**Background**

Builders of robots and small machines need a compact AC servo motor that bolts onto an existing 80 mm motor mount and runs from the servo amplifier already in their cabinet. They order by the box and fit each motor straight from its carton. A rusty or marked shaft comes back as a return. About 20,000 motors are needed a year.

**Goals**

- 750 W at 3000 r/min: 2.4 N m continuous, 7.2 N m peak, 4500 r/min maximum.
- Tell the amplifier the shaft's position in steps of 0.05° or finer.
- Bear 392 N radially at the shaft's tip and 147 N axially.
- Let a damaged power cable or a failed position sensor be replaced without drawing the rotor.
- Reach the customer with the shaft clean and unmarked.

**Constraints**

- Mount: 80 mm square face; pilot 70 h7, 3 mm high; four holes for M6 screws on a 90 mm circle, with socket heads on the motor's side. Plain shaft 19 h6, its tip 40 mm from the mounting face.
- At most 150 mm long behind the mounting face. Nothing but the leads more than 70 mm from the axis. At most 3.2 kg.
- Amplifier: fed with 200 to 230 V AC. At the motor's rating it gives three phases of 106 V and 5.2 A, and 15.6 A at peak. It handles braking and overload. The leads end in its keyed four-pole power plug and nine-pole signal plug.
- Full rating in air of 0 to 40 °C on an aluminium plate of 300 x 300 x 12 mm, with the winding within insulation class B (130 °C). Storage from -15 to 70 °C.
- IP55, apart from the shaft passage and the lead plugs.
- The maker is a small-motor works. Dedicated tools are acceptable at this volume, but assembly is by hand at benches with jigs, not on an automatic line.

## Design

**What 2.4 N m asks of an 80 mm square**

The M6 heads take the corners, and the screws that hold the housing together need room beside them. With M4 tie screws on an 82 mm circle, a 75 mm stator leaves 1.25 mm of frame between bore and screw hole. That fixes the stator's diameter.

I take a 46 mm bore and a 46 mm stack. The rotor is 45 mm over its wrap, so the air gap is 0.5 mm. Rated torque then needs a shear of 2.4 / (2π x 0.0225² x 0.046) = 16 kPa in the gap, and peak torque 49 kPa. Surface neodymium magnets can give that.

**Short end turns, or the motor is too long**

A distributed winding runs smoothly, but its coils cross at the ends. If they stood 20 mm past the stack at each end, the motor would be about 159 mm long against a limit of 150. One coil on each of twelve teeth, with ten poles, keeps the insulated ends to 6.4 mm.

A core of separate or hinged teeth is easier to wind, but its joints put the roundness of a 0.5 mm gap at risk. I stamp closed rings: 92 sheets of 0.5 mm M400-50A, laser-welded in six grooves. The slot mouth is 2.7 mm, and the 0.35 mm PET liners leave a 2.0 mm lane for the winding needle. The two magnet rows stand 3° apart against cogging.

Each coil has 32 turns of 0.75 mm wire, with four in series per phase. An FR4 ring joins the 24 coil ends, which saves hand-joining loose wires.

**Getting the heat to the customer's plate**

The wire carries 5.2 / 0.44 = 11.8 A/mm², which is high. Copper loss is 3 x 5.2² x 0.62 = 50 W cold and about 68 W hot. I estimate 86 W in all. Filled epoxy therefore fills the slots and covers the end turns, and the stack is shrunk into the aluminium frame by 0.09 mm. At a frame temperature of 90 °C, 0.09 - 75 x 11e-6 x 70 = 0.03 mm of that fit is left.

**A tube between two castings**

A deep cast housing would save a joint. Its core needs about 3° of draft, though, and over 72 mm that is 3.8 mm a side to bore out, beside a finished wall of 2.5 mm. An extrusion has no draft. The frame is 6063-T6, bored and faced. The front flange and rear bracket are die-cast A380 with about 0.5 mm of stock on their machined faces. Close spigots centre both on the frame, and four M4 x 90 screws clamp the three together.

**Two bearings, and which one is fixed**

The front bearing is a 6005 and the rear a 6202, with centres 75.8 mm apart. The shaft's tip stands 47.7 mm ahead of the front one. A load of 392 N becomes 392 x 123.5 / 75.8 = 639 N at the front and 247 N at the rear. The front bearing's dynamic rating is about 10 kN.

The C45 shaft is weakest in bending where the 19 mm end meets its 24 mm collar: 392 x 37 / 673 = 22 MPa. Peak torque adds 5 MPa of shear. The notch about doubles the bending, to 45 MPa, against a fatigue strength of about 250 MPa.

With the front bearing fixed, heat would shift the encoder disc by 98 x 11.5e-6 x 70 = 0.08 mm, out of an optical gap of 0.2 mm. I fix the rear bearing, which cuts the shift to about 0.02 mm. A circlip holds its inner ring and a screwed plate its outer ring. The rear bearing takes the axial load, at most 147 + 90 = 237 N with the front spring's push. With the radial load that counts as 0.56 x 247 + 1.7 x 237 = 541 N, against a rating of about 7.7 kN. An outward pull of 147 N beats the spring, and the bearing's play then widens the optical gap by about 0.1 mm; the signal must be checked there, or the spring strengthened. The front bearing slides against a 90 N wave washer.

**A rotor for 4500 r/min**

A 5 g magnet pulls outward with 0.005 x 0.0205 x 471² = 23 N. That is 0.1 MPa on its adhesive, and 0.3 mm of glass banding backs it up. The two sintered cores share one key. Brass rings at the ends take balance weights and don't short the magnets' flux.

**Reading 0.036°**

A glass disc of 2500 lines gives 10,000 counts a turn. A shim chosen for each motor sets the gap, because stacked tolerances would use up 0.2 mm. Lamp, board and a horseshoe-shaped carrier form one reader. It goes over the disc, slides 8 mm home and is held by two screws. The disc's hub comes off with one more.

**Leads that unplug**

Soldering the power lead straight to the winding would be simplest, but then a torn cable can't be replaced without drawing the rotor. Four pins in a bonded socket meet a power block held by four M2 screws. The block turns the lead forward, low over the frame. Its gland squeezes a rubber bush on the 5.8 mm lead. On the encoder lead, a cable tie behind the bush takes the pull. Cores and shield lie in loops, so the cover comes off far enough to reach the header.

**Tools for 20,000 a year**

Sheets, balance rings and retainer are stamped. The cover, connector bodies and insulators are moulded in glass-filled PBT, and the gland nut in PA6. The shaft is turned, then ground between centres. Bearings, magnets, disc, optics, plugs and screws are bought.

**Order at the bench**

1. Stack, line and wind the stator, and solder on the wiring board.
2. Heat the frame, drop the stator in and pot it. Then bond the socket and solder its leads.
3. Build the rotor with the rear bearing and bracket.
4. Hold the shaft between its centres in a jig and run the rotor in from the rear. By hand alone the magnets would snatch it onto the bore.
5. Fit the front bearing, the flange and the tie screws.
6. Fit shim, hub, disc and reader, then the cover and the power block.
7. Roll clear film round the oiled shaft under a rubber band.

**Check against the brief**

- 2.4 and 7.2 N m: estimated at 2.7 N m from 5.2 A and 7.6 N m from 15.6 A; to be tested.
- 106 V at 3000 r/min: estimated as just enough; to be tested. One turn fewer per coil would lower voltage and torque by 3%.
- 4500 r/min: the no-load voltage is 2.7 / 5.2 / √3 x 471 = 141 V, which an amplifier on 200 V should reach; to be tested.
- Position steps: met, 0.036°.
- Shaft loads: met on the stresses and reactions above; the signal under outward pull is open.
- Mount and shaft: met; 80 mm face, pilot 70 h7 x 3, M6 holes on 90 mm, shaft 19 h6 x 40.
- Length: met, 132 mm of 150. Reach from the axis: met, 60 mm of 70, at the power block's top edge.
- Mass: met, at most 2.9 kg of 3.2.
- Winding temperature: estimated at 110 °C in air of 40 °C; to be tested.
- Storage range and IP55: to be tested.
- Cable and sensor replacement: met; the rotor stays in.
- Clean shaft on arrival: film and oil cover it; to be tested in transit.
- Amplifier plugs: four and nine poles, as asked; the buyer must still confirm their make, pin order and the encoder's protocol.
- Hand assembly: met with jigs, at the price of a chosen shim and a disc centred on each motor.

Some weak spots stay open. The pins are rated 16 A against a 15.6 A peak; their maker must confirm that at 90 °C. Two of the block's M2 screws hold in only about 2.5 mm of wall; if they strip on trial, their holes need wire thread inserts, as the flat leaves the block no room to move to thicker wall. No sensor watches the winding, so overload protection rests on the amplifier. The shaft passage is only a 0.5 mm gap. Play in the spigots may set the rotor up to about 0.03 mm off centre; the magnets' side pull has to be worked out.

design.py (build123d, millimetres) builds the pieces and their assembly, and ends with product, the parts list, where each made piece names the folder of its shop programs. Its other words: bodies: what moves as one, the first standing still; joins: how the copies of a body hold; joints: a tree, each at 0 in the pose drawn; loose: taken away before the rest moves; cables: drawn only; order: each copy with the way it comes from, and how far; show: about six seconds of the product at work; stands: false if it is held, hung or bolted down; mounted: what a wall, door or bench holds; part_of: the larger machine; yearly: how many are made in a year; spec: the ratings, loads, sizes and flows of such a product; drives: what moves each axis; tools: tool points with their payload; tolerances: datums, sizes and fits that matter, by piece. Part 1 of 2:

FILE: design.py
"""AC servo motor, 750 W, 80 mm flange, with an optical encoder and two flying leads.

Round pieces have the motor's axis as their z, pointing to the rear; their x and y are as seen from the rear.
A station is a distance behind the mounting face. The power connector's pieces stand upright on the frame's top.
"""

import functools
import math

from build123d import *


# ---- Body
SIZE = 80
FLAT = 25.5  # half the width of a flat, between two corner recesses
RECESS_CORNER, RECESS_R = 26.7, 5.5  # clears an M6 socket head
FRAME_START, FRAME_END, BRACKET_END, COVER_END = 11.5, 83.5, 92, 132
FRAME_LENGTH = FRAME_END - FRAME_START
TIE_CIRCLE, TIE_ANGLE, TIE_HOLE = 82, 60, 4.5
COVER_SCREW_ANGLE = 90 - TIE_ANGLE
SPIGOT, FRONT_SPIGOT_PLAY, REAR_SPIGOT_PLAY = 2, 0.01, 0.03  # close, to centre the rotor; the shrunk-in stator opens the front register and closes the rear one
CAST_DRAFT, CORE_DRAFT, STOCK = 1.7, 3, 0.5
LEAD_IN = 0.4

# ---- Front flange: 80 mm servo face, pilot 70 h7, four M6 screws on a circle of 90
BOLT_CIRCLE, BOLT_HOLE = 90, 6.6
EAR, EAR_R = 8, 5.5
PILOT_D, PILOT_HIGH, PILOT_PLAY = 70, 3, 0.015
PASSAGE_D = 25
FLANGE_POCKET = (27.5, 34.5)  # inner and outer radius
FLANGE_FLOOR, FLANGE_RIB, FLANGE_RIBS = 2.5, 3, 8
FLANGE_RECESS = 35.6  # radius; inside its spigot the flange keeps 2.5 from the end turns
LIGHTENING_D, LIGHTENING_DEEP = 4.5, 8
TIE_SINK = 4.2  # the tie screws' threads are countersunk in the mounting face

# ---- Bearings: bore, outside, width, inner ring's outside, outer ring's bore, balls
FRONT_BEARING = (25, 47, 12, 32, 32.6, 6.35)  # 6005 with two shields, slides against the wave washer
REAR_BEARING = (15, 35, 11, 21.4, 22, 6)  # 6202 with two shields and C3 clearance, fixed
JOURNAL_FIT, SEAT_FIT = 0.006, 0.01  # the middles of k5 and H6
WAVE_OD, WAVE_ID, WAVE_T, WAVE_HIGH = 46.6, 39.2, 0.6, 2.2
WAVE_START, WAVE_PRESS = -0.5, 0.3  # free, it stands 1.1 higher than its room; it is drawn 0.3 higher
FRONT_BEARING_START = WAVE_START + WAVE_HIGH
FRONT_BEARING_END = FRONT_BEARING_START + FRONT_BEARING[2]
REAR_BEARING_START = 78
REAR_BEARING_END = REAR_BEARING_START + REAR_BEARING[2]
CLIP_T, CLIP_GROOVE, CLIP_SLOT = 1, 14.3, 1.1  # DIN 471 15 x 1
CLIP_LUG, CLIP_BACK, CLIP_HOLE, CLIP_WIDE, CLIP_GAP = 3.6, 2.2, 1.7, 3.4, 3.3
RETAINER_ID, RETAINER_T, RETAINER_LOBE, RETAINER_FLANK = 30, 3, 3.5, 40  # three lobes, 3 clear of the coil ends
RETAINER_CIRCLE, RETAINER_ANGLES = 45, (90, 210, 330)

# ---- Stator: 12 teeth. Warm, 5.2 A gives 2.7 N m and needs 106 V at 3000 r/min; 15.6 A gives 7.6 N m. A phase has 0.62 ohm cold.
# The rating holds in air of 0 to 40 C, on a plate of 300 x 300 x 12: 86 W of loss then bring the frame to 90 C and the winding to 110 C.
TEETH, SHEETS, SHEET = 12, 92, 0.5
STACK = SHEETS * SHEET
STACK_START = 20
STACK_END = STACK_START + STACK
STATOR_OD, STATOR_BORE, SHRINK_FIT = 75, 46, 0.09  # 0.03 of the shrink fit is left in a frame at 90 C
STATOR_KEY, STATOR_KEY_ANGLE, STATOR_KEY_PLAY = (3, 1.2), 22.5, 0.2  # width and height; it clocks the stack, and the resin fills its play
WELD_SEAMS, WELD_GROOVE_R, WELD_GROOVE_DEEP = 6, 2, 1.3  # laser seams in these grooves make the sheets one core
FRONT_REGISTER, EXTRUDED_BORE = 74, 73
TOOTH, SHOE, YOKE, SLOT_MOUTH, SLOT_R = 6.2, 24.4, 33.2, 2.7, 0.3  # width; where the slot begins and ends along a tooth; its opening and corners
STATOR_TURN = 63.5  # the first tooth; the second one's groove lies under the block screw that comes through the frame
PEG_AT, PEG_D, PEG_LONG = 34.5, 1.3, 2
LINER_T, LINER_OVER, LINER_LIP = 0.35, 2, 23.3
SADDLE, END_TURNS, INSULATOR_WALL = 2.2, 6.4, 1.2  # the insulator under the coil, and over all
COIL_IN, COIL_OUT = SHOE + LINER_T, YOKE - LINER_T
COIL_BUILD, COIL_FULL, WIRE = 3.75, 30.8, 0.75  # room for 35 turns, beside a lane of 2 for the winding needle
COIL_ENDS = [(YOKE - 0.1, y) for y in (-2.8, 2.8)]  # a coil's two ends stand in notches of its insulator
POTTING_START, POTTING_ID = 13.2, 46.2
WIRING_OD, WIRING_ID, WIRING_T, WIRING_HOLE = 71, 52, 1.6, 1.1
WIRING_START = STACK_END + END_TURNS
FEED_R, FEED_HOLE, FEED_ANGLES = 33.2, 1.5, [STATOR_TURN + a for a in (-10, -20, 100)]  # the leads U, V and W leave the board here
EARTH_SCREW, EARTH_POCKET, EARTH_DEEP = (40.6, 210), (15, 6.6), 5.5  # radius and angle; a bare pocket in the frame's rear face

# ---- Rotor: 10 poles in two rows
POLES, SKEW = 10, 3
CORE_D, CORE_BORE, CORE_FIT = 38.4, 26, 0.02  # light, so that the sintered core doesn't crack at its keyway
RING_BORE = CORE_BORE - 0.02  # brass grows more than the shaft
CORE_LONG = STACK / 2
CORE_RIB = (1.5, 0.7)  # width and height, between two magnets
MAGNET_CROWN, MAGNET_EDGE, MAGNET_WIDE, MAGNET_LONG = 3, 2.8, 10, 22.8
ROTOR_D, WRAP = CORE_D + 2 * MAGNET_CROWN, 0.3
RING_T, RING_HOLE, RING_HOLE_CIRCLE = 3, 3, 35.2  # holes take the balance weights
KEY, KEY_LONG, KEY_IN_SHAFT, KEY_IN_HUB = 4, 20, 2.5, 1.8  # DIN 6885 A 4 x 4 x 20
COUNTER_SLOT = (3.2, 1.5)  # width and depth; it balances the empty length of the cores' keyway

# ---- Shaft: end 19 h6
SHAFT_D, SHAFT_PLAY, SHAFT_BAND, SHAFT_REACH, SHAFT_ROOT = 19, 0.006, 0.013, 40, 0.8
COLLAR_D = 24
SHOULDER_D, WAIST_D, STUB_D = 30, 20, 8
WAIST_START, STUB_START, SHAFT_END = 76, 94.5, 102
CENTRE_D, CENTRE_PILOT = 4, (2, 4.5)  # a 60 degree centre in each end, for grinding and for the assembly jig
RELIEF = (1.2, 0.3)  # width and depth of the grinding reliefs
STUB_TAP, STUB_DRILL = 8, 10  # M3

# ---- Rear bracket
SEAT_D, SEAT_END = 63, 93.5  # carries the encoder
BRACKET_POCKET, BRACKET_FLOOR, SPOKE = (21.5, 35), 6, 6.5
RING_PROUD = 0.2  # even a ring 0.12 under its width stands out, so that the retainer clamps it
CLIP_ROOM_D, CLIP_ROOM_END, REAR_PASSAGE = 27, 91.7, 15.8  # the journal runs on through the passage
COUNTERBORE_D, COUNTERBORE_DEEP, M3_CLEAR = 6, 3.3, 3.4
SPOT_FACE_D, SPOT_FACE_DEEP = 7.6, 0.2  # the tie screws bear on bare metal, and bond bracket and flange
CARRIER_SCREW_R, CARRIER_SCREW_ANGLES = 27, (5, 175)  # one way only
SHIELD_SCREW = (28, 45)  # radius and angle
M3_TAP, M3_DRILL = 6.5, 8
SPOKE_ANGLES = (*RETAINER_ANGLES, *CARRIER_SCREW_ANGLES, SHIELD_SCREW[1], 135, 270)

# ---- Encoder
SHIM = (14, 8.06, 0.5)  # DIN 988; its thickness is chosen for each motor, and sets the optical gap within 0.05
HUB_START = STUB_START + SHIM[2]
HUB_D, HUB_FLANGE_D, HUB_FLOOR, HUB_PLAY, HUB_SPARE = 14, 20, 2, 0.02, 1  # the hub bears on the shim, clear of the shaft's end
DISC_START, DISC_D, DISC_BORE, DISC_T, TRACK_R = 106, 36, 12, 1, 15.5
DISC_PLAY = 0.4  # room to centre the disc's track on the turning shaft before its glue is cured
HUB_END = DISC_START + DISC_T + 0.5
OPTICAL_GAP = 0.2  # lines 0.039 apart keep four fifths of their contrast across it
RECEIVER = (5, 7.5, 1.8)  # radial, tangential, high
MASK_T = 0.4
BOARD_START = DISC_START + DISC_T + OPTICAL_GAP + MASK_T + RECEIVER[2]
BOARD_D, BOARD_T, BOARD_HOLE, BOARD_NOTCH = 54, 1.6, 2.4, 8
BOARD_SCREW_R, BOARD_SCREW_ANGLES = 23.5, (25, 155, 210, 330)
CARRIER_OD, CARRIER_WALL, CARRIER_FLOOR, CARRIER_BOSS, CARRIER_FOOT, CARRIER_HOLE = 46, 1.6, 2, 5, 8, 4  # its holes let it be set by 0.5 each way
CARRIER_GAP, CARRIER_SLIDE = 37.2, 8  # a horseshoe: with lamp and board it goes over the disc, and then slides home
CARRIER_HIGH = BOARD_START - SEAT_END
LAMP_ANGLE, LAMP_START, LAMP_D, LAMP_RIM, LAMP_LEAD_R, LAMP_PITCH, LAMP_WIRE = 270, 98.5, 4.7, 5.4, 19.6, 2.54, 0.45  # TO-18
HEADER_AT, HEADER_PITCH, HEADER = (0, 15), 2, (10, 4.5, 6)  # JST PH, 4 poles

# ---- Encoder cover
COVER_LONG = COVER_END - BRACKET_END
COVER_FLAT, COVER_STEP, COVER_MIDDLE = 16.7, 31.3, 26
COVER_NOTCH_R, COVER_RECESS_R, COVER_EDGE_R = 3.8, 4, 0.9
COVER_WALL, COVER_DRAFT, COVER_EAR = 2.4, 0.6, 5.5
COVER_TAB, COVER_TAB_T = 4.6, 3  # a tab stands behind each of the two tie screws at the sides
GASKET_HOLE = SEAT_D + 1.2
GASKET_T, GASKET_ROOM, COVER_LIP = 1, 0.8, 1  # squeezed by a fifth
BOSS_WIDE, BOSS_START, BOSS_TOP, BOSS_SLOPE, BOSS_BLEND = 24, 114.5, 47.5, 1.5, 1.2
ENCODER_LEAD_AT, ENCODER_LEAD = 124, 7
BUSH_D, BUSH_LONG, BUSH_SQUEEZE = 9.6, 10.3, 0.4
BUSH_RIM, TIE_BAND, TIE_HEAD = (10.8, 1.5), (2.5, 1), (4.5, 4.5, 3.5)  # a pull on the lead goes by a cable tie and the bush's rim into the cover

# ---- Power connector
BLOCK_X, BLOCK_AT = 12.5, 73.5
BLOCK_SCREWS, M2_CLEAR, M2_TAP, M2_DRILL = (20.6, 12.5), 2.3, 5, 6.5
BASE = (27, 19, 3)
WINDOW, WINDOW_DEEP = (16.3, 6.4), 9.5  # through the frame
SEAL_WIDE, SEAL_CLEAR = 3, 0.8  # the gasket's rim and hole, from the window's edge; it has room to spread in its groove
PIN_D, PIN_PITCH, PIN_LOW, PIN_HIGH, EARTH_FIRST = 1.5, 3.4, -3, 7.4, 0.5  # the earth pin stands higher, and meets first
PIN_XS = [(k - 1.5) * PIN_PITCH for k in range(4)]  # U, V, W, earth
PIN_WALL = (0.9, 1.2)  # thickness and height; walls between the pins stand in the plug's nose, so the way from pin to pin is 3.5 long
SHROUD_TOP, SHROUD_WALL, SKIRT, PLUG_PLAY = 8.2, 0.8, 4, 0.1
PLUG_KEY_D, PLUG_KEY_AT = 1.6, -2  # a rib in the shroud's front wall; turned round, the plug stops on it with its contacts 2 above the pins
BLOCK_FLANGE = (25.4, 17.4, 3)
HOOD_WIDE, HOOD_FRONT, HOOD_BACK, HOOD_TOP, HOOD_TOP_WIDE, HOOD_SHOULDER, HOOD_R = 19, -6, 6.2, 17, 14.6, 12.6, 4.5
HOOD_ROOM, HOOD_LEAD_IN, HOOD_LEDGE, HOOD_CEILING = (16.5, 6.6), 0.5, 9.6, 14.8
LEAD_Z, POWER_LEAD = 10.8, 5.8
GLAND_D, GLAND_PITCH, GLAND_THREAD_START, GLAND_THREAD_END = 11, 0.75, -9.9, -13.6  # M11 x 0.75, cut after moulding
GLAND_NOSE, GLAND_END, GLAND_SEAT, GLAND_BORE = 9.9, -15.9, -8.6, 8.2  # neck and nut enclose the bush
STOP_RING, GLAND_SQUEEZE = (7.9, 6, 2.5), 0.3  # the nut squeezes the bush against this ring, so that it clamps the lead
NUT_MOUTH = 0.8  # the nut's mouth is plain, so it can be tightened 0.5 further
NUT_START, NUT_LONG, NUT_GRIP, NUT_D, NUT_NOSE, NUT_RIBS, NUT_CHAMFER = -9.6, 10, 6, 13.4, 9.6, 36, 0.5
CONTACT_D, CONTACT_FLOAT, CONTACT_START, CONTACT_BORE, BARREL_D, CORE_WIRE = 2.1, 0.2, 4.9, 1.6, 1.8, 1.6
BARRIER, BARRIER_TOP = (0.8, 4.6), 13.6  # walls between the barrels; the way round them is 3 long
BAY, THROAT = (9, 4.8), 7.2  # room and bore for the cores to fan out
FAN = [Pos(k * PIN_PITCH / 2, 0, 0) * Rot(0, 0, math.degrees(math.atan2(0.75 * k * PIN_PITCH / 2, GLAND_SEAT)) + 180) for k in range(-3, 4)]  # each points at the jacket's end
CONTACT_SEATS, BARRIER_SEATS = FAN[::2], FAN[1::2]

# ---- Screws with captive washers: thread, pitch, length; diameter and height of head, spring washer and plain washer
TIE_SCREW = (4, 0.7, 90, 7, 2.6, 7, 1, 0, 0)
COVER_SCREW = (3, 0.5, 12, 5.5, 2.1, 5.8, 0.7, 0, 0)
SHORT_SCREW = (3, 0.5, 6, 5.5, 2.1, 5.8, 0.7, 0, 0)
CARRIER_SCREW = (3, 0.5, 8, 5.5, 2.1, 5.8, 0.7, 7, 0.5)
BLOCK_SCREW = (2, 0.4, 10, 3.5, 1.6, 3.8, 0.5, 4.3, 0.3)
TAG_T, TAG_EYE = 0.3, 10.5

# ---- Label, shaft guard and lead ends
LABEL, LABEL_AT = (30, 24, 0.2), (29.5, -1.3)  # its middle: station, and height above the axis
GUARD_START, GUARD_LONG, GUARD_T, GUARD_WRAP = -52.5, 48.5, 0.25, 355
GUARD_BORE = SHAFT_D + 0.1
BAND_START, BAND_WIDE, BAND_T = -26.4, 8.4, 1.3
SLEEVE_D, SLEEVE_LONG = 7, 45
ENCODER_PLUG = (14, 14, 23.7, 4.2)  # high, wide, long, and the pitch of its contacts
POWER_PLUG = (7.9, 26.7, 27.4, 6.35)
CLAMP_LONG = 15

MOTOR = Plane(origin=(0, 0, SIZE / 2), x_dir=(-1, 0, 0), z_dir=(0, 1, 0)).location
BLOCK = Pos(BLOCK_X, BLOCK_AT, SIZE)
UP = (Align.CENTER, Align.CENTER, Align.MIN)
DOWN = (Align.CENTER, Align.CENTER, Align.MAX)


# ---------------------------------------------------------------- Sketches that several pieces share
def polar(radius, angle):
    return radius * math.cos(math.radians(angle)), radius * math.sin(math.radians(angle))


def turned(x, y, angle):
    c, s = polar(1, angle)
    return x * c - y * s, x * s + y * c


def slope(angle):
    return math.tan(math.radians(angle))


def fourfold(corner):
    """One corner's (x, y, radius) points, repeated round the square."""
    return [(*turned(x, y, 90 * k), r) for k in range(4) for x, y, r in corner]


def outline(points, plane=Plane.XY):
    """A polygon; a point's third number rounds it."""
    with BuildSketch(plane) as sketch:
        Polygon(*[p[:2] for p in points], align=None)
        for radius in sorted({p[2] for p in points if len(p) > 2 and p[2]}):
            spots = [p[:2] for p in points if p[2:] == (radius,)]
            fillet([v for v in sketch.vertices() if any(math.dist((v.X, v.Y), s) < 1e-4 for s in spots)], radius)
    return sketch.sketch


def profile(points):
    """Half a section, as (radius, z) points, to revolve about z."""
    return outline(points, Plane.XZ)


def drafted(sketch, long, angle):
    """A sketch extruded along its normal (back, if long is negative), with sides that lean in by the angle."""
    face = sketch.faces()[0]
    way = face.normal_at() * math.copysign(1, long)
    with BuildPart() as part:
        extrude(sketch, abs(long), dir=way)
    return [s.draft([f for f in s.faces() if abs(f.normal_at().dot(way)) < 0.5], Plane(face.center(), z_dir=way), angle) for s in part.solids()]


def body_corners(inset=0.0):
    side, flat, corner = SIZE / 2 - inset, FLAT - inset, RECESS_CORNER - inset
    return fourfold([(side, flat, 0.5), (corner, corner, RECESS_R + inset), (flat, side, 0.5)])


def cover_corners(inset=0.0):
    side, flat, step, middle = (v - inset for v in (SIZE / 2, COVER_FLAT, COVER_STEP, COVER_MIDDLE))
    notch, edge = COVER_NOTCH_R + inset, COVER_EDGE_R
    return fourfold([(side, flat, edge), (step, flat, notch), (step, middle, edge), (middle, middle, COVER_RECESS_R), (middle, step, edge), (flat, step, notch), (flat, side, edge)])


def pockets(radii, rib, angles, z):
    """The fields between a casting's hub, rim and ribs."""
    with BuildSketch(Plane.XY.offset(z)) as sketch:
        Circle(radii[1])
        Circle(radii[0], mode=Mode.SUBTRACT)
        for angle in angles:
            Rectangle(SIZE, rib, rotation=angle, align=(Align.MIN, Align.CENTER), mode=Mode.SUBTRACT)
        fillet(sketch.vertices(), 2)
    return sketch.sketch


def collar(radius, root, end):
    """A round step on a casting, with draft and a rounded root."""
    sunk = root - math.copysign(0.5, end - root)
    return profile([(0, sunk), (radius + 0.7, sunk), (radius + 0.7, root), (radius, root, 0.6), (radius - abs(end - root) * slope(2 * CAST_DRAFT), end), (0, end)])


def square_pattern(angle):
    return [polar(TIE_CIRCLE / 2, angle + 90 * k) for k in range(4)]


BOLT_SPOTS = [polar(BOLT_CIRCLE / 2, 45 + 90 * k) for k in range(4)]
TIE_SPOTS, COVER_SPOTS = square_pattern(TIE_ANGLE), square_pattern(COVER_SCREW_ANGLE)
RETAINER_SPOTS = [polar(RETAINER_CIRCLE / 2, a) for a in RETAINER_ANGLES]
CARRIER_SPOTS = [polar(CARRIER_SCREW_R, a) for a in CARRIER_SCREW_ANGLES]
EARTH_SPOT = polar(*EARTH_SCREW)
FEED_SPOTS = [polar(FEED_R, a) for a in FEED_ANGLES]
BOARD_SPOTS = [polar(BOARD_SCREW_R, a) for a in BOARD_SCREW_ANGLES]
BLOCK_SPOTS = [(x * BLOCK_SCREWS[0] / 2, y * BLOCK_SCREWS[1] / 2) for x, y in ((1, 1), (-1, 1), (-1, -1), (1, -1))]
TOOTH_ANGLES = [STATOR_TURN + k * 360 / TEETH for k in range(TEETH)]
HALF_PITCH = 180 / TEETH


# ---------------------------------------------------------------- Housing
@functools.cache
def flange_casting():
    rear, inset = FRAME_START + SPIGOT, -STOCK * slope(CAST_DRAFT)
    seat = FRONT_BEARING[1] / 2 - 0.3
    with BuildPart() as casting:
        with BuildSketch(Plane.XY.offset(-STOCK)):
            RectangleRounded(SIZE - 2 * inset, SIZE - 2 * inset, EAR_R)
        extrude(amount=EAR + STOCK, taper=CAST_DRAFT)
        extrude(outline(body_corners(EAR * slope(CAST_DRAFT)), Plane.XY.offset(EAR)), FRAME_START + STOCK - EAR, taper=CAST_DRAFT)
        revolve(collar(FRONT_REGISTER / 2 + STOCK, FRAME_START + STOCK, rear), Axis.Z)
        revolve(collar(PILOT_D / 2 + STOCK, -STOCK, -PILOT_HIGH), Axis.Z)
        revolve(profile([(0, FRAME_START), (FLANGE_RECESS - SPIGOT * slope(CORE_DRAFT), FRAME_START, 0.6), (FLANGE_RECESS, rear), (0, rear)]), Axis.Z, mode=Mode.SUBTRACT)
        add(drafted(pockets(FLANGE_POCKET, FLANGE_RIB, [k * 360 / FLANGE_RIBS for k in range(FLANGE_RIBS)], FRAME_START), FLANGE_FLOOR - FRAME_START, CORE_DRAFT), mode=Mode.SUBTRACT)
        fillet(casting.edges().filter_by_position(Axis.Z, FLANGE_FLOOR - 0.01, FLANGE_FLOOR + 0.01), 1.2)
        floor = WAVE_START + STOCK
        revolve(profile([(0, -PILOT_HIGH), (PASSAGE_D / 2 - 0.4, -PILOT_HIGH), (PASSAGE_D / 2 - 0.7, -STOCK), (PASSAGE_D / 2 - 0.6, floor), (seat - 0.5, floor, 0.8), (seat, FRAME_START), (0, FRAME_START)]), Axis.Z, mode=Mode.SUBTRACT)
        with Locations(*[(x, y, EAR) for x, y in BOLT_SPOTS]):
            Cone(BOLT_HOLE / 2 - 0.8, BOLT_HOLE / 2 - 0.3, EAR + STOCK, align=DOWN, mode=Mode.SUBTRACT)
        with Locations(*[(x, y, FRAME_START + STOCK) for x, y in COVER_SPOTS]):
            Cone(LIGHTENING_D / 2 - 0.55, LIGHTENING_D / 2, LIGHTENING_DEEP + STOCK, align=DOWN, mode=Mode.SUBTRACT)
        with Locations(*[(x, y, FRAME_START + STOCK) for x, y in TIE_SPOTS], *[Location((x, y, -STOCK), (180, 0, 0)) for x, y in TIE_SPOTS]):
            Cone(1.25, 1.6, 5, align=DOWN, mode=Mode.SUBTRACT)  # cored leads for the tap drill
    return casting.part


PILOT_R, SEAT_R = (PILOT_D - PILOT_PLAY) / 2, (FRONT_BEARING[1] + SEAT_FIT) / 2
FRONT_SPIGOT_R = (FRONT_REGISTER - FRONT_SPIGOT_PLAY) / 2
FLANGE_FACE = [(PILOT_R - LEAD_IN, -PILOT_HIGH), (PILOT_R, LEAD_IN - PILOT_HIGH), (PILOT_R, -0.9), (PILOT_R - 0.2, -0.45), (PILOT_R - 0.2, 0, 0.2), (SIZE, 0)]
FLANGE_JOINT = [(FRONT_SPIGOT_R - LEAD_IN, FRAME_START + SPIGOT), (FRONT_SPIGOT_R, FRAME_START + SPIGOT - LEAD_IN), (FRONT_SPIGOT_R, FRAME_START, 0.2), (SIZE, FRAME_START)]
FLANGE_BORE = [(SEAT_R + LEAD_IN, FRAME_START), (SEAT_R, FRAME_START - LEAD_IN), (SEAT_R, WAVE_START, 0.2), (PASSAGE_D / 2, WAVE_START), (PASSAGE_D / 2, -PILOT_HIGH)]


def make_front_flange():
    with BuildPart() as flange:
        add(flange_casting())
        revolve(profile([*FLANGE_FACE, (SIZE, -PILOT_HIGH)]), Axis.Z, mode=Mode.SUBTRACT)
        revolve(profile([*FLANGE_JOINT, (SIZE, FRAME_START + SPIGOT)]), Axis.Z, mode=Mode.SUBTRACT)
        revolve(profile([*FLANGE_BORE, (0, -PILOT_HIGH), (0, FRAME_START)]), Axis.Z, mode=Mode.SUBTRACT)
        with Locations(*BOLT_SPOTS):
            Hole(BOLT_HOLE / 2)
        with Locations(*TIE_SPOTS):
            Hole(TIE_SCREW[0] / 2)  # M4 through
            Cone(TIE_SINK / 2, 0, TIE_SINK / 2, align=UP, mode=Mode.SUBTRACT)
    return flange.part


STACK_SHOULDER = STACK_START - FRAME_START
FRAME_BORE = [(STATOR_OD / 2 + LEAD_IN, FRAME_LENGTH), (STATOR_OD / 2, FRAME_LENGTH - LEAD_IN), (STATOR_OD / 2, STACK_SHOULDER + 0.9), (STATOR_OD / 2 + 0.2, STACK_SHOULDER + 0.45),
              (STATOR_OD / 2 + 0.2, STACK_SHOULDER, 0.2), (FRONT_REGISTER / 2, STACK_SHOULDER), (FRONT_REGISTER / 2, LEAD_IN), (FRONT_REGISTER / 2 + LEAD_IN, 0)]
FRAME_TOP = Plane(origin=(-BLOCK_X, SIZE / 2, BLOCK_AT - FRAME_START), x_dir=(-1, 0, 0), z_dir=(0, 1, 0))
EARTH_POCKET_AT = (EARTH_SPOT[0] + (EARTH_POCKET[0] - EARTH_POCKET[1]) / 2, EARTH_SPOT[1])  # it runs out into the bore


def key_corners(angle, play=0.0):
    """The stack's key, or with play the frame's groove for it."""
    half, tip = STATOR_KEY[0] / 2 + play, STATOR_OD / 2 + STATOR_KEY[1] + play
    return [(*turned(x, y, angle), r) for x, y, r in ((YOKE + 2, -half, 0), (tip, -half, 0.5), (tip, half, 0.5), (YOKE + 2, half, 0))]


def make_frame():
    with BuildPart() as frame:
        extrude(outline(body_corners()), FRAME_LENGTH)
        extrude(outline(key_corners(STATOR_KEY_ANGLE, STATOR_KEY_PLAY)), FRAME_LENGTH, mode=Mode.SUBTRACT)
        revolve(profile([*FRAME_BORE, (0, 0), (0, FRAME_LENGTH)]), Axis.Z, mode=Mode.SUBTRACT)
        with Locations(*TIE_SPOTS):
            Hole(TIE_HOLE / 2)
        with BuildSketch(FRAME_TOP):
            SlotOverall(*WINDOW)
        extrude(amount=-WINDOW_DEEP, mode=Mode.SUBTRACT)
        with Locations(FRAME_TOP):
            with Locations(*BLOCK_SPOTS):
                Cylinder(BLOCK_SCREW[0] / 2, M2_TAP, align=DOWN, mode=Mode.SUBTRACT)  # M2
                Cylinder(0.8, M2_DRILL, align=DOWN, mode=Mode.SUBTRACT)
        with BuildSketch(Plane.XY.offset(FRAME_LENGTH)):
            with Locations(EARTH_POCKET_AT):
                SlotOverall(*EARTH_POCKET)
        extrude(amount=-EARTH_DEEP, mode=Mode.SUBTRACT)
        with Locations((*EARTH_SPOT, FRAME_LENGTH - EARTH_DEEP)):
            Cylinder(1.5, M3_TAP, align=DOWN, mode=Mode.SUBTRACT)  # M3
            Cylinder(1.25, M3_DRILL, align=DOWN, mode=Mode.SUBTRACT)
    return frame.part


BRACKET_T, SEAT_Z = BRACKET_END - FRAME_END, SEAT_END - FRAME_END
BOSS_Z = REAR_BEARING_START + RING_PROUD - FRAME_END
SHOULDER_Z, CLIP_ROOM_Z = REAR_BEARING_END - FRAME_END, CLIP_ROOM_END - FRAME_END
REAR_SEAT_R, REAR_SPIGOT_R = (REAR_BEARING[1] + SEAT_FIT) / 2, (STATOR_OD - REAR_SPIGOT_PLAY) / 2


def bearing_boss():
    with BuildSketch(Plane.XY.offset(-SPIGOT)) as boss:
        Circle(BRACKET_POCKET[0] - 0.3)
        with Locations(*RETAINER_SPOTS):
            Circle(SPOKE / 2 - 0.1)
        fillet([v for v in boss.vertices() if abs(v.Y) > 0.01 and math.hypot(v.X, v.Y) < BRACKET_POCKET[0]], 1.5)
    return boss.sketch


@functools.cache
def bracket_casting():
    seat, nose = REAR_BEARING[1] / 2 - 0.3, BOSS_Z - STOCK
    with BuildPart() as casting:
        extrude(outline(body_corners(-STOCK * slope(CAST_DRAFT)), Plane.XY.offset(-STOCK)), BRACKET_T + STOCK, taper=CAST_DRAFT)
        revolve(collar(SEAT_D / 2, BRACKET_T, SEAT_Z + STOCK), Axis.Z)
        revolve(collar(STATOR_OD / 2 + STOCK, -STOCK, -SPIGOT), Axis.Z)
        add(drafted(bearing_boss(), nose + SPIGOT, CORE_DRAFT))
        add(drafted(pockets(BRACKET_POCKET, SPOKE, SPOKE_ANGLES, -SPIGOT), BRACKET_FLOOR + SPIGOT, CORE_DRAFT + 0.5), mode=Mode.SUBTRACT)
        fillet(casting.edges().filter_by_position(Axis.Z, BRACKET_FLOOR - 0.01, BRACKET_FLOOR + 0.01), 1.2)
        room, passage = CLIP_ROOM_D / 2 - STOCK, REAR_PASSAGE / 2 - STOCK
        revolve(profile([(0, nose), (seat, nose), (seat - 0.5, SHOULDER_Z - STOCK, 0.8), (room, SHOULDER_Z - STOCK), (room - 0.25, CLIP_ROOM_Z - STOCK, 0.8), (passage, CLIP_ROOM_Z - STOCK), (passage - 0.25, SEAT_Z + STOCK), (0, SEAT_Z + STOCK)]), Axis.Z, mode=Mode.SUBTRACT)
    return casting.part


BRACKET_JOINT = [(REAR_SPIGOT_R - LEAD_IN, -SPIGOT), (REAR_SPIGOT_R, LEAD_IN - SPIGOT), (REAR_SPIGOT_R, 0, 0.2), (SIZE, 0)]
BRACKET_BORE = [(REAR_SEAT_R + LEAD_IN, BOSS_Z), (REAR_SEAT_R, BOSS_Z + LEAD_IN), (REAR_SEAT_R, SHOULDER_Z, 0.2), (CLIP_ROOM_D / 2, SHOULDER_Z), (CLIP_ROOM_D / 2, CLIP_ROOM_Z, 0.2), (REAR_PASSAGE / 2, CLIP_ROOM_Z), (REAR_PASSAGE / 2, SEAT_Z)]


def make_rear_bracket():
    with BuildPart() as bracket:
        add(bracket_casting())
        revolve(profile([*BRACKET_JOINT, (SIZE, -SPIGOT)]), Axis.Z, mode=Mode.SUBTRACT)
        revolve(profile([*BRACKET_BORE, (0, SEAT_Z), (0, BOSS_Z)]), Axis.Z, mode=Mode.SUBTRACT)
        split(bisect_by=Plane.XY.offset(BOSS_Z), keep=Keep.TOP)
        split(bisect_by=Plane.XY.offset(SEAT_Z), keep=Keep.BOTTOM)
        with Locations(*[(x, y, BRACKET_T) for x, y in TIE_SPOTS]):
            CounterBoreHole(TIE_HOLE / 2, SPOT_FACE_D / 2, SPOT_FACE_DEEP)
        with Locations(*COVER_SPOTS):
            Hole(COVER_SCREW[0] / 2)  # M3 through
        with Locations(Plane.XY.offset(SEAT_Z)):
            with Locations(*RETAINER_SPOTS):
                CounterBoreHole(M3_CLEAR / 2, COUNTERBORE_D / 2, COUNTERBORE_DEEP)
            with Locations(*CARRIER_SPOTS, polar(*SHIELD_SCREW)):
                Cylinder(1.5, M3_TAP, align=DOWN, mode=Mode.SUBTRACT)  # M3
                Cylinder(1.25, M3_DRILL, align=DOWN, mode=Mode.SUBTRACT)
    return bracket.part


def retainer_corners():
    tip = RETAINER_CIRCLE / 2 + RETAINER_LOBE / polar(1, RETAINER_FLANK)[0]
    waist = polar(tip, RETAINER_FLANK)[0] / polar(1, 60 - RETAINER_FLANK)[0]
    return [corner for a in RETAINER_ANGLES for corner in ((*polar(tip, a), RETAINER_LOBE), (*polar(waist, a + 60), RETAINER_ID / 2))]


def make_bearing_retainer():
    with BuildPart() as retainer:
        with BuildSketch():
            add(outline(retainer_corners()))
            Circle(RETAINER_ID / 2, mode=Mode.SUBTRACT)
        extrude(amount=RETAINER_T)
        with Locations(*RETAINER_SPOTS):
            Hole(1.5)  # M3 through
    return retainer.part


# ---------------------------------------------------------------- Stator
def slot_wall(inset, radius):
    """The corners of a slot that lies along x, from one tooth's shoe round to the other's."""
    side = -TOOTH / 2 - inset
    upper = [(*turned(SHOE + inset, side, HALF_PITCH), radius), (*turned(YOKE - inset, side, HALF_PITCH), radius)]
    return [*[(x, -y, r) for x, y, r in upper], ((YOKE - inset) / polar(1, HALF_PITCH)[0], 0, radius), *upper[::-1]]


def slot_corners(inset=0.0, start=STATOR_BORE / 2 - 1, hollow=SLOT_R, proud=SLOT_R):
    """The whole slot, from its mouth at the radius start; hollow and proud are the radii of its corners."""
    mouth, (c, s) = SLOT_MOUTH / 2 - inset, polar(1, HALF_PITCH)
    throat = (SHOE + inset - mouth * s) / c
    return [(start, -mouth, 0), (throat, -mouth, proud), *slot_wall(inset, hollow), (throat, mouth, proud), (start, mouth, 0)]


def lamination_rim():
    with BuildSketch() as rim:
        Circle((STATOR_OD + SHRINK_FIT) / 2)
        add(outline(key_corners(STATOR_KEY_ANGLE - STATOR_TURN)))
        with PolarLocations(STATOR_OD / 2 - WELD_GROOVE_DEEP + WELD_GROOVE_R, WELD_SEAMS, 2 * HALF_PITCH):
            Circle(WELD_GROOVE_R, mode=Mode.SUBTRACT)
    return rim.sketch


@functools.cache
def make_stator_lamination():
    with BuildPart() as lamination:
        with BuildSketch():
            add(lamination_rim())
            Circle(STATOR_BORE / 2, mode=Mode.SUBTRACT)
            with PolarLocations(0, TEETH, HALF_PITCH):
                add(outline(slot_corners()), mode=Mode.SUBTRACT)
            with PolarLocations(PEG_AT, TEETH):
                Circle(PEG_D / 2 + 0.1, mode=Mode.SUBTRACT)
        extrude(amount=SHEET)
    return lamination.part


@functools.cache
def make_tooth_insulator():
    """Sits on the end of the tooth that lies along x, between two liners."""
    start, end = SHOE - INSULATOR_WALL / 2, PEG_AT + PEG_D / 2 + 0.25
    with BuildPart() as insulator:
        extrude(outline([(-TOOTH / 2, 0), (TOOTH / 2, 0), (TOOTH / 2, SADDLE, 0.8), (-TOOTH / 2, SADDLE, 0.8)], Plane.YZ.offset(start)), end - start)
        with BuildSketch():
            with Locations((SHOE, 0)):
                Rectangle(INSULATOR_WALL, 9.4, align=(Align.MAX, Align.CENTER))
        extrude(amount=END_TURNS - 1.6, taper=1)
        with BuildSketch():
            with Locations((YOKE, 0)):
                Rectangle(INSULATOR_WALL, 10, align=(Align.MIN, Align.CENTER))
        extrude(amount=END_TURNS, taper=1)
        with BuildSketch(Plane.XY.offset(SADDLE + 0.5)):
            with Locations(*COIL_ENDS):
                Rectangle(4 * INSULATOR_WALL, WIRE + 0.15)
        extrude(amount=END_TURNS, taper=-1, mode=Mode.SUBTRACT)
        with Locations((PEG_AT, 0, 0)):
            Cone(PEG_D / 2 - 0.1, PEG_D / 2, PEG_LONG, align=DOWN)
    return insulator.part


def liner_corners():
    outer = slot_corners(0, LINER_LIP, LINER_T + 0.1, SLOT_R)
    inner = slot_corners(LINER_T, LINER_LIP, 0.1, SLOT_R + LINER_T)
    return outer + inner[::-1]


@functools.cache
def make_slot_liner():
    with BuildPart() as liner:
        extrude(outline(liner_corners(), Plane.XY.offset(-LINER_OVER)), STACK + 2 * LINER_OVER)
    return liner.part


@functools.cache
def make_coil():
    """Thirty-two turns round the tooth that lies along x, drawn as their envelope"""
    wide, long, corner = TOOTH + 2 * LINER_T, STACK + 2 * SADDLE, 0.4
    across = Plane(origin=(0, 0, STACK / 2), x_dir=(0, 1, 0), z_dir=(1, 0, 0))
    with BuildPart() as coil:
        with BuildSketch(across.offset(COIL_FULL)) as turns:
            RectangleRounded(wide + 2 * COIL_BUILD, long + 2 * COIL_BUILD, corner + COIL_BUILD)
        extrude(amount=COIL_OUT - COIL_FULL)
        add(drafted(turns.sketch, COIL_IN - COIL_FULL, HALF_PITCH))
        with BuildSketch(across):
            RectangleRounded(wide, long, corner)
        extrude(amount=YOKE, mode=Mode.SUBTRACT)
        with Locations(*[(x, y, STACK + SADDLE + 1) for x, y in COIL_ENDS]):
            Cylinder(WIRE / 2, END_TURNS - SADDLE + WIRING_T - 0.5, align=UP)  # clipped 0.5 above the board
    return coil.part


def make_potting():
    """Resin, poured in the frame round a mandrel: it fills the slots, covers the end turns and bonds the stator to the frame."""
    bore, front, rear = POTTING_ID / 2, POTTING_START - STACK_START, STACK + END_TURNS
    flank, lane = TOOTH / 2 + LINER_T + COIL_BUILD, SLOT_MOUTH / 2 - LINER_T
    side = [(bore, lane), (turned(COIL_FULL, -flank, HALF_PITCH)[0], lane), turned(COIL_OUT, -flank, HALF_PITCH)]
    with BuildPart() as potting:
        revolve(profile([(bore, 0), (bore, front + 1.6), (bore + 1.6, front), (FLANGE_RECESS - 0.8, front), (FLANGE_RECESS + 0.2, front + 1), (FRONT_REGISTER / 2, front + 1), (FRONT_REGISTER / 2, 0)]), Axis.Z)
        revolve(profile([(bore, STACK), (STATOR_OD / 2, STACK), (STATOR_OD / 2, rear), (bore, rear)]), Axis.Z)
        with BuildSketch():
            with PolarLocations(0, TEETH, HALF_PITCH):
                add(outline([*[(x, -y) for x, y in side], (COIL_OUT / polar(1, HALF_PITCH)[0], 0), *side[::-1]]))
        extrude(amount=STACK)
        with PolarLocations(0, TEETH):
            add(make_coil(), mode=Mode.SUBTRACT)
            with Locations(Pos(0, 0, STACK), Rot(180, 0, 0)):
                add(make_tooth_insulator(), mode=Mode.SUBTRACT)
                with Locations((SHOE, 0, 0)):
                    Box(YOKE - SHOE, TOOTH + 2 * LINER_T, SADDLE, align=(Align.MIN, Align.CENTER, Align.MIN), mode=Mode.SUBTRACT)
        with PolarLocations(0, TEETH, HALF_PITCH):
            add(make_slot_liner(), mode=Mode.SUBTRACT)
        with BuildSketch(Plane(Rot(0, 0, -STATOR_TURN) * Pos(0, 0, -STACK_SHOULDER) * FRAME_TOP.location)):  # plugs keep the socket's window and screws free
            SlotOverall(*WINDOW)
            with Locations(*BLOCK_SPOTS):
                Circle(M2_CLEAR / 2)
        extrude(amount=-SKIRT - 0.4, mode=Mode.SUBTRACT)
    return potting.part


def make_wiring_board():
    with BuildPart() as board:
        with BuildSketch():
            Circle(WIRING_OD / 2)
            Circle(WIRING_ID / 2, mode=Mode.SUBTRACT)
            with Locations(*[turned(x, y, a) for a in TOOTH_ANGLES for x, y in COIL_ENDS]):
                Circle(WIRING_HOLE / 2, mode=Mode.SUBTRACT)
            with Locations(*FEED_SPOTS):
                Circle(FEED_HOLE / 2, mode=Mode.SUBTRACT)
        extrude(amount=WIRING_T)
    return board.part


# ---------------------------------------------------------------- Rotor
FRONT_JOURNAL_R, REAR_JOURNAL_R = (FRONT_BEARING[0] + JOURNAL_FIT) / 2, (REAR_BEARING[0] + JOURNAL_FIT) / 2
OUTPUT_R, CORE_SEAT_R, STUB_R = (SHAFT_D - SHAFT_PLAY) / 2, (CORE_BORE + CORE_FIT) / 2, (STUB_D - HUB_PLAY) / 2
RINGS_START, RINGS_END = STACK_START - RING_T, STACK_END + RING_T
SHAFT_FRONT = [(OUTPUT_R - 1, -SHAFT_REACH), (OUTPUT_R, 1 - SHAFT_REACH), (OUTPUT_R, -PILOT_HIGH, SHAFT_ROOT), (COLLAR_D / 2 - LEAD_IN, -PILOT_HIGH), (COLLAR_D / 2, LEAD_IN - PILOT_HIGH),
               (COLLAR_D / 2, FRONT_BEARING_START - 1), (FRONT_JOURNAL_R, FRONT_BEARING_START), (FRONT_JOURNAL_R, FRONT_BEARING_END), (SHOULDER_D / 2, FRONT_BEARING_END)]
SHAFT_REAR = [(STUB_R - LEAD_IN, SHAFT_END), (STUB_R, SHAFT_END - LEAD_IN), (STUB_R, STUB_START), (REAR_JOURNAL_R - LEAD_IN, STUB_START),
              (REAR_JOURNAL_R, STUB_START - LEAD_IN), (REAR_JOURNAL_R, REAR_BEARING_START), (WAIST_D / 2, REAR_BEARING_START), (WAIST_D / 2, WAIST_START, 0.8), (CORE_SEAT_R - 2 * LEAD_IN, WAIST_START), (CORE_SEAT_R - LEAD_IN, WAIST_START - LEAD_IN), (CORE_SEAT_R - LEAD_IN, RINGS_END + 1),
              (CORE_SEAT_R, RINGS_END), (CORE_SEAT_R, RINGS_START), (SHOULDER_D / 2, RINGS_START)]
SHAFT_GROOVES = [(FRONT_JOURNAL_R - RELIEF[1], FRONT_BEARING_END - RELIEF[0], RELIEF[0]), (CORE_SEAT_R - RELIEF[1], RINGS_START, RELIEF[0]),
                 (REAR_JOURNAL_R - RELIEF[1], REAR_BEARING_START, RELIEF[0]), (CLIP_GROOVE / 2, REAR_BEARING_END, CLIP_SLOT), (STUB_R - RELIEF[1], STUB_START, RELIEF[0])]  # floor's radius, station, width
KEY_SEAT = Plane(origin=(CORE_BORE / 2 - KEY_IN_SHAFT, 0, STACK_START + CORE_LONG), x_dir=(0, 0, 1), z_dir=(1, 0, 0))


def make_shaft():
    with BuildPart() as shaft:
        revolve(profile([(0, -SHAFT_REACH), *SHAFT_FRONT, *SHAFT_REAR[::-1], (0, SHAFT_END)]), Axis.Z)
        for floor, start, wide in SHAFT_GROOVES:
            revolve(profile([(floor, start), (SHOULDER_D, start), (SHOULDER_D, start + wide), (floor, start + wide)]), Axis.Z, mode=Mode.SUBTRACT)
        with BuildSketch(KEY_SEAT):
            SlotOverall(KEY_LONG, KEY)
        extrude(amount=KEY, mode=Mode.SUBTRACT)
        with Locations((0, 0, SHAFT_END)):
            Cylinder(1.5, STUB_TAP, align=DOWN, mode=Mode.SUBTRACT)  # M3
            Cylinder(1.25, STUB_DRILL, align=DOWN, mode=Mode.SUBTRACT)
        with Locations((0, 0, -SHAFT_REACH)):
            Cylinder(CENTRE_PILOT[0] / 2, CENTRE_PILOT[1], align=UP, mode=Mode.SUBTRACT)
        with Locations(Pos(0, 0, SHAFT_END), Location((0, 0, -SHAFT_REACH), (180, 0, 0))):
            Cone(0, CENTRE_D / 2, CENTRE_D / 2 / slope(30), align=DOWN, mode=Mode.SUBTRACT)
    return shaft.part


def core_outline():
    """The poles stand half the skew beside the keyway, so a core that is turned over gives the second row."""
    with BuildSketch() as sketch:
        Circle(CORE_D / 2)
        with PolarLocations(CORE_D / 2, POLES, SKEW / 2 + 180 / POLES):
            RectangleRounded(2 * CORE_RIB[1], CORE_RIB[0], 0.3)
    return sketch.sketch


def core_hole(bore):
    with BuildSketch() as sketch:
        Circle(bore / 2)
        RectangleRounded(CORE_BORE / 2 + KEY_IN_HUB, KEY + 0.1, 0.3, align=(Align.MIN, Align.CENTER))
        RectangleRounded(CORE_BORE / 2 + COUNTER_SLOT[1], COUNTER_SLOT[0], 0.3, align=(Align.MAX, Align.CENTER))
    return sketch.sketch


def make_rotor_core():
    with BuildPart() as core:
        extrude(core_outline(), CORE_LONG)
        extrude(core_hole(CORE_BORE), CORE_LONG, mode=Mode.SUBTRACT)
        with Locations(Pos(0, 0, CORE_LONG), Rot(180, 0, 0)):
            Cone(CORE_BORE / 2, CORE_BORE / 2 + LEAD_IN, LEAD_IN, align=DOWN, mode=Mode.SUBTRACT)
    return core.part


def make_magnet():
    half, back = MAGNET_WIDE / 2, math.sqrt((CORE_D / 2) ** 2 - (MAGNET_WIDE / 2) ** 2)
    with BuildPart() as magnet:
        with BuildSketch():
            with BuildLine():
                inner = ThreePointArc((back, -half), (CORE_D / 2, 0), (back, half))
                outer = ThreePointArc((back + MAGNET_EDGE, -half), (ROTOR_D / 2, 0), (back + MAGNET_EDGE, half))
                Line(inner @ 0, outer @ 0)
                Line(inner @ 1, outer @ 1)
            make_face()
        extrude(amount=MAGNET_LONG)
    return magnet.part


def tube(outside, bore, long):
    with BuildPart() as part:
        Cylinder(outside / 2, long, align=UP)
        Hole(bore / 2)
    return part.part


def make_magnet_wrap():
    return tube(ROTOR_D + 2 * WRAP, ROTOR_D, RINGS_END - RINGS_START)


def make_balance_ring():
    with BuildPart() as ring:
        add(tube(ROTOR_D, RING_BORE, RING_T))
        with PolarLocations(RING_HOLE_CIRCLE / 2, POLES):
            Hole(RING_HOLE / 2)
    return ring.part


def make_key():
    with BuildPart() as key:
        with BuildSketch():
            SlotOverall(KEY_LONG, KEY)
        extrude(amount=KEY)
        chamfer(key.edges().filter_by(Plane.XY), 0.2)
    return key.part


def make_inner_ring(bearing):
    with BuildPart() as ring:
        add(tube(bearing[3], bearing[0], bearing[2]))
        with Locations((0, 0, bearing[2] / 2)):
            Torus((bearing[0] + bearing[1]) / 4, bearing[5] / 2 + 0.05, mode=Mode.SUBTRACT)  # raceway
    return ring.part


def make_outer_ring(bearing):
    with BuildPart() as ring:
        add(tube(bearing[1], bearing[4], bearing[2]))
        chamfer(ring.edges().filter_by(GeomType.CIRCLE).group_by(SortBy.RADIUS)[-1], 0.3)
        with Locations((0, 0, bearing[2] / 2)):
            Torus((bearing[0] + bearing[1]) / 4, bearing[5] / 2)  # the balls as their envelope
    return ring.part


def make_wave_washer():
    wave = (WAVE_HIGH + WAVE_PRESS - WAVE_T) / 2
    rims = [Edge.make_spline([(*polar(d / 2, a), wave + polar(wave, 3 * a)[0]) for a in range(0, 360, 10)], periodic=True) for d in (WAVE_ID, WAVE_OD)]
    with BuildPart() as washer:
        extrude(Face.make_surface_from_curves(*rims), amount=WAVE_T, dir=(0, 0, 1))
    return washer.part


def make_circlip():
    inner, across = CLIP_GROOVE / 2, CLIP_GAP / 2 + CLIP_WIDE / 2
    down = math.sqrt((inner + CLIP_LUG - CLIP_HOLE) ** 2 - across**2)
    with BuildPart() as ring:
        with BuildSketch() as flat:
            with Locations((0, 0.2 * CLIP_BACK)):
                Circle(inner + 0.8 * CLIP_BACK)
            with Locations((-across, -0.6 * inner), (across, -0.6 * inner)):
                Rectangle(CLIP_WIDE, inner + CLIP_LUG, align=(Align.CENTER, Align.MAX))
            Circle(inner + CLIP_LUG, mode=Mode.INTERSECT)
            Circle(inner, mode=Mode.SUBTRACT)
            Rectangle(CLIP_GAP, inner + 2 * CLIP_LUG, align=(Align.CENTER, Align.MAX), mode=Mode.SUBTRACT)
            fillet(flat.vertices(), 0.15 * CLIP_BACK)
            with Locations((-across, -down), (across, -down)):
                Circle(CLIP_HOLE / 2, mode=Mode.SUBTRACT)
        extrude(amount=CLIP_T)
    return ring.part


# ---------------------------------------------------------------- Encoder
HUB_LONG, HUB_SOCKET, HUB_FACE = HUB_END - HUB_START, SHAFT_END + HUB_SPARE - HUB_START, DISC_START - HUB_START
HUB_FLANGE_T = 1.5


def make_encoder_hub():
    bore, body, rim, spigot = STUB_D / 2, HUB_D / 2, HUB_FLANGE_D / 2, (DISC_BORE - DISC_PLAY) / 2
    with BuildPart() as hub:
        revolve(profile([(bore + 0.3, 0), (body - 0.3, 0), (body, 0.3), (body, HUB_FACE - HUB_FLANGE_T, 0.4), (rim, HUB_FACE - HUB_FLANGE_T), (rim, HUB_FACE), (spigot, HUB_FACE, 0.1), (spigot, HUB_LONG - 0.3),
                         (spigot - 0.3, HUB_LONG), (0, HUB_LONG), (0, HUB_SOCKET), (bore, HUB_SOCKET), (bore, 0.3)]), Axis.Z)
        with Locations((0, 0, HUB_LONG)):
            CounterBoreHole(M3_CLEAR / 2, COUNTERBORE_D / 2, HUB_LONG - HUB_SOCKET - HUB_FLOOR)
    return hub.part


def make_encoder_disc():
    return tube(DISC_D, DISC_BORE, DISC_T)


LAMP_SPOT = polar(TRACK_R, LAMP_ANGLE)

def make_encoder_carrier():
    ledge, rim = LAMP_START - SEAT_END, CARRIER_OD / 2 - 0.1
    with BuildPart() as carrier:
        with BuildSketch(mode=Mode.PRIVATE) as plan:
            Circle(CARRIER_OD / 2)
            for spot in CARRIER_SPOTS:
                SlotCenterPoint((0.75 * spot[0], 0.75 * spot[1]), spot, CARRIER_FOOT)
            with Locations(*BOARD_SPOTS):
                Circle(CARRIER_BOSS / 2 + 0.3)
        add(drafted(plan.sketch, CARRIER_FLOOR, 1))
        revolve(profile([(rim - CARRIER_WALL, CARRIER_FLOOR), (rim, CARRIER_FLOOR), (rim - 0.15, CARRIER_HIGH - 0.5), (rim - CARRIER_WALL + 0.15, CARRIER_HIGH - 0.5)]), Axis.Z)  # dust ring
        with BuildSketch(Plane.XY.offset(CARRIER_FLOOR)):
            with Locations(*BOARD_SPOTS):
                Circle(CARRIER_BOSS / 2 + 0.15)
        extrude(amount=CARRIER_HIGH - CARRIER_FLOOR, taper=0.7)
        with Locations(*[(x, y, CARRIER_HIGH) for x, y in BOARD_SPOTS]):
            Cone(0.83, 0.9, 7, align=DOWN, mode=Mode.SUBTRACT)  # for 2.2 tapping screws
        with Locations((*LAMP_SPOT, CARRIER_FLOOR)):
            Cone(LAMP_RIM / 2 + 1.5, LAMP_RIM / 2 + 1.35, ledge + 1, align=UP)  # the lamp's seat
        with Locations((*LAMP_SPOT, ledge)):
            Cone(LAMP_RIM / 2 + 0.04, LAMP_RIM / 2 + 0.08, CARRIER_FLOOR + 1, align=UP, mode=Mode.SUBTRACT)
        with BuildSketch(Plane.XY.offset(CARRIER_FLOOR)):
            with PolarLocations(TRACK_R - 1.2, 1, LAMP_ANGLE):
                Rectangle(LAMP_LEAD_R - TRACK_R + 2, LAMP_PITCH + 1, align=(Align.MIN, Align.CENTER))
        extrude(amount=ledge + 2, taper=-1, mode=Mode.SUBTRACT)  # way for its leads
        with Locations(*CARRIER_SPOTS):
            Hole(CARRIER_HOLE / 2)
        with BuildSketch():
            SlotCenterPoint((0, CARRIER_SLIDE + CARRIER_OD / 2), (0, CARRIER_SLIDE), CARRIER_GAP)
        extrude(amount=CARRIER_HIGH, taper=-0.6, mode=Mode.SUBTRACT)
    return carrier.part


def make_lamp():
    """Its leads are formed outward, past the disc's edge, to the board."""
    reach, top = LAMP_LEAD_R - TRACK_R, BOARD_START + BOARD_T + 0.8 - LAMP_START
    with BuildPart() as lamp:
        revolve(profile([(0, 0), (LAMP_RIM / 2, 0), (LAMP_RIM / 2, 0.4), (LAMP_D / 2, 0.4), (LAMP_D / 2, 4.3), (2, 4.3), (2, 6, 1.6), (0, 6)]), Axis.Z)
        for y in (-LAMP_PITCH / 2, LAMP_PITCH / 2):
            with BuildLine() as lead:
                FilletPolyline((0, y, 0.2), (0, y, -2), (reach, y, -2), (reach, y, top), radius=0.8)
            with BuildSketch(Plane.XY.offset(0.2)):
                with Locations((0, y)):
                    Circle(LAMP_WIRE / 2)
            sweep(path=lead.line)
    return lamp.part


def make_receiver():
    with BuildPart() as receiver:
        Box(*RECEIVER, align=DOWN)
        with Locations((0, 0, -RECEIVER[2])):
            Box(RECEIVER[0] - 1, RECEIVER[1] - 2, MASK_T, align=DOWN)  # the fixed mask
    return receiver.part


LAMP_LEAD_SPOTS = [turned(LAMP_LEAD_R, y, LAMP_ANGLE) for y in (-LAMP_PITCH / 2, LAMP_PITCH / 2)]
HEADER_XS = [(k - 1.5) * HEADER_PITCH for k in range(4)]  # 5 V, 0 V and the serial pair
NOTCH_ANGLES = (*CARRIER_SCREW_ANGLES, SHIELD_SCREW[1])


def board_outline():
    with BuildSketch() as sketch:
        Circle(BOARD_D / 2)
        with Locations(*[polar(BOARD_D / 2, a) for a in NOTCH_ANGLES]):
            Circle(BOARD_NOTCH / 2, mode=Mode.SUBTRACT)  # the driver passes here
    return sketch.sketch


def make_encoder_board():
    with BuildPart() as board:
        extrude(board_outline(), BOARD_T)
        with Locations(*BOARD_SPOTS):
            Hole(BOARD_HOLE / 2)
        with Locations(*LAMP_LEAD_SPOTS, *[(HEADER_AT[0] + x, HEADER_AT[1]) for x in HEADER_XS]):
            Hole(0.375)
    return board.part


def make_header():
    with BuildPart() as header:
        Box(*HEADER, align=UP)
        with Locations((0, 0, 1.5)):
            Box(HEADER[0] - 1, HEADER[1] - 1, HEADER[2], align=UP, mode=Mode.SUBTRACT)
            with Locations((0, -2, 0)):
                Box(3, 2, HEADER[2], align=UP, mode=Mode.SUBTRACT)  # keyway
        with Locations(*[(x, 0, -BOARD_T - 0.4) for x in HEADER_XS]):
            Cylinder(0.3, BOARD_T + 5.4, align=UP)
    return header.part


def make_header_plug():
    with BuildPart() as plug:
        Box(HEADER[0] - 1, HEADER[1] - 1, HEADER[2] + 0.5, align=UP)
        with Locations((0, -1.7, 0)):
            Box(2.8, 1, HEADER[2] + 0.5, align=UP)
        with Locations(*[(x, 0, 0) for x in HEADER_XS]):
            Cylinder(0.3, 4, align=UP, mode=Mode.SUBTRACT)
            with Locations((0, 0, HEADER[2] + 0.5)):
                Cylinder(0.55, 1.5, align=DOWN, mode=Mode.SUBTRACT)
    return plug.part


LEAD_PLANE = Plane(origin=(0, BOSS_TOP, ENCODER_LEAD_AT - BRACKET_END), x_dir=(1, 0, 0), z_dir=(0, 1, 0))


def cover_room(wall=COVER_WALL):
    return drafted(outline(cover_corners(wall)), COVER_LONG - wall, COVER_DRAFT)[0]


def under_tab():
    """The room for a tie screw's head in front of its tab."""
    step, flat = COVER_STEP - 0.2, COVER_FLAT - 0.2
    return drafted(outline([(step, -flat, COVER_NOTCH_R), (step, -FLAT - 0.6), (SIZE / 2 + 2, -FLAT - 0.6), (SIZE / 2 + 2, -flat)]), COVER_TAB, 1)[0]


def lead_boss():
    root, half, front = SIZE / 2 - 1, BOSS_WIDE / 2, BOSS_START - BRACKET_END
    with BuildPart() as boss:
        extrude(outline([(-half - 0.3, root), (half + 0.3, root), (half, BOSS_TOP), (-half, BOSS_TOP)]), COVER_LONG)
        extrude(outline([(root, front), (BOSS_TOP, front + BOSS_SLOPE), (BOSS_TOP, COVER_LONG), (root, COVER_LONG)], Plane.YZ), BOSS_WIDE, both=True, mode=Mode.INTERSECT)
        fillet([e for e in boss.edges() if e.center().Y > root + 1 and e.center().Z < COVER_LONG - 1], 1.2)
    return boss.part


@functools.cache
def make_encoder_cover():
    half, front = BOSS_WIDE / 2, BOSS_START - BRACKET_END
    with BuildPart() as cover:
        add(drafted(outline(cover_corners()), COVER_LONG, COVER_DRAFT))
        with PolarLocations(0, 4):
            add(drafted(outline([(COVER_STEP - 1, COVER_FLAT - 1.5), (SIZE / 2, COVER_FLAT - 1.5), (SIZE / 2, FLAT, 0.5), (COVER_STEP - 1, FLAT)]), COVER_EAR, COVER_DRAFT))  # ears, set like a pinwheel
        with PolarLocations(0, 2):
            add(drafted(outline([(COVER_STEP - 1, 1.5 - COVER_FLAT), (COVER_STEP - 1, -FLAT), (SIZE / 2, -FLAT, 0.5), (SIZE / 2, 1.5 - COVER_FLAT)]), COVER_TAB + COVER_TAB_T, COVER_DRAFT))
            add(under_tab(), mode=Mode.SUBTRACT)
        with Locations(*[(x, y, COVER_TAB) for x, y in TIE_SPOTS[1::2]]):
            Cone(3.4, 3.2, 1.2, align=UP, mode=Mode.SUBTRACT)
        add(lead_boss())
        fillet([e for e in cover.edges(Select.NEW) if abs(e.center().Y - SIZE / 2) < 0.5 and e.center().Z < COVER_LONG - 1], BOSS_BLEND)
        add(cover_room(), mode=Mode.SUBTRACT)
        extrude(outline(cover_corners(COVER_LIP)), GASKET_ROOM, mode=Mode.SUBTRACT)
        with BuildSketch(Plane.XY.offset(COVER_LONG), mode=Mode.PRIVATE) as cores:
            with GridLocations(half + BUSH_D / 2, 1, 2, 1):
                with Locations((0, (SIZE / 2 + BOSS_TOP) / 2 - 1.2)):
                    RectangleRounded(3.2, 5.4, 0.8)
        add(drafted(cores.sketch, front + BOSS_SLOPE + COVER_WALL - COVER_LONG, 1), mode=Mode.SUBTRACT)  # the boss is cored from the rear
        with Locations(LEAD_PLANE):
            Cone(BUSH_D / 2 - 0.12, BUSH_D / 2, BUSH_LONG + 1, align=DOWN, mode=Mode.SUBTRACT)
        with Locations((0, BOSS_TOP + 6.2, ENCODER_LEAD_AT - BRACKET_END)):
            Cylinder(7, COVER_LONG, align=UP, mode=Mode.SUBTRACT)  # the lead may be laid back in this trough
        with Locations(*COVER_SPOTS):
            Cone(M3_CLEAR / 2, M3_CLEAR / 2 + 0.06, COVER_EAR, align=UP, mode=Mode.SUBTRACT)
    return cover.part


def make_cover_gasket():
    with BuildPart() as gasket:
        extrude(outline(cover_corners(COVER_LIP + 0.2)), GASKET_T)
        Hole(GASKET_HOLE / 2)
    return gasket.part


def make_lead_bush():
    outer, bore = (BUSH_D + BUSH_SQUEEZE) / 2, ENCODER_LEAD / 2
    with BuildPart() as bush:
        revolve(profile([(bore, -BUSH_RIM[1]), (BUSH_RIM[0] / 2, -BUSH_RIM[1]), (BUSH_RIM[0] / 2, 0), (outer, 0), (outer, BUSH_LONG - 1), (BUSH_D / 2 - 0.1, BUSH_LONG), (bore, BUSH_LONG)]), Axis.Z)
    return bush.part
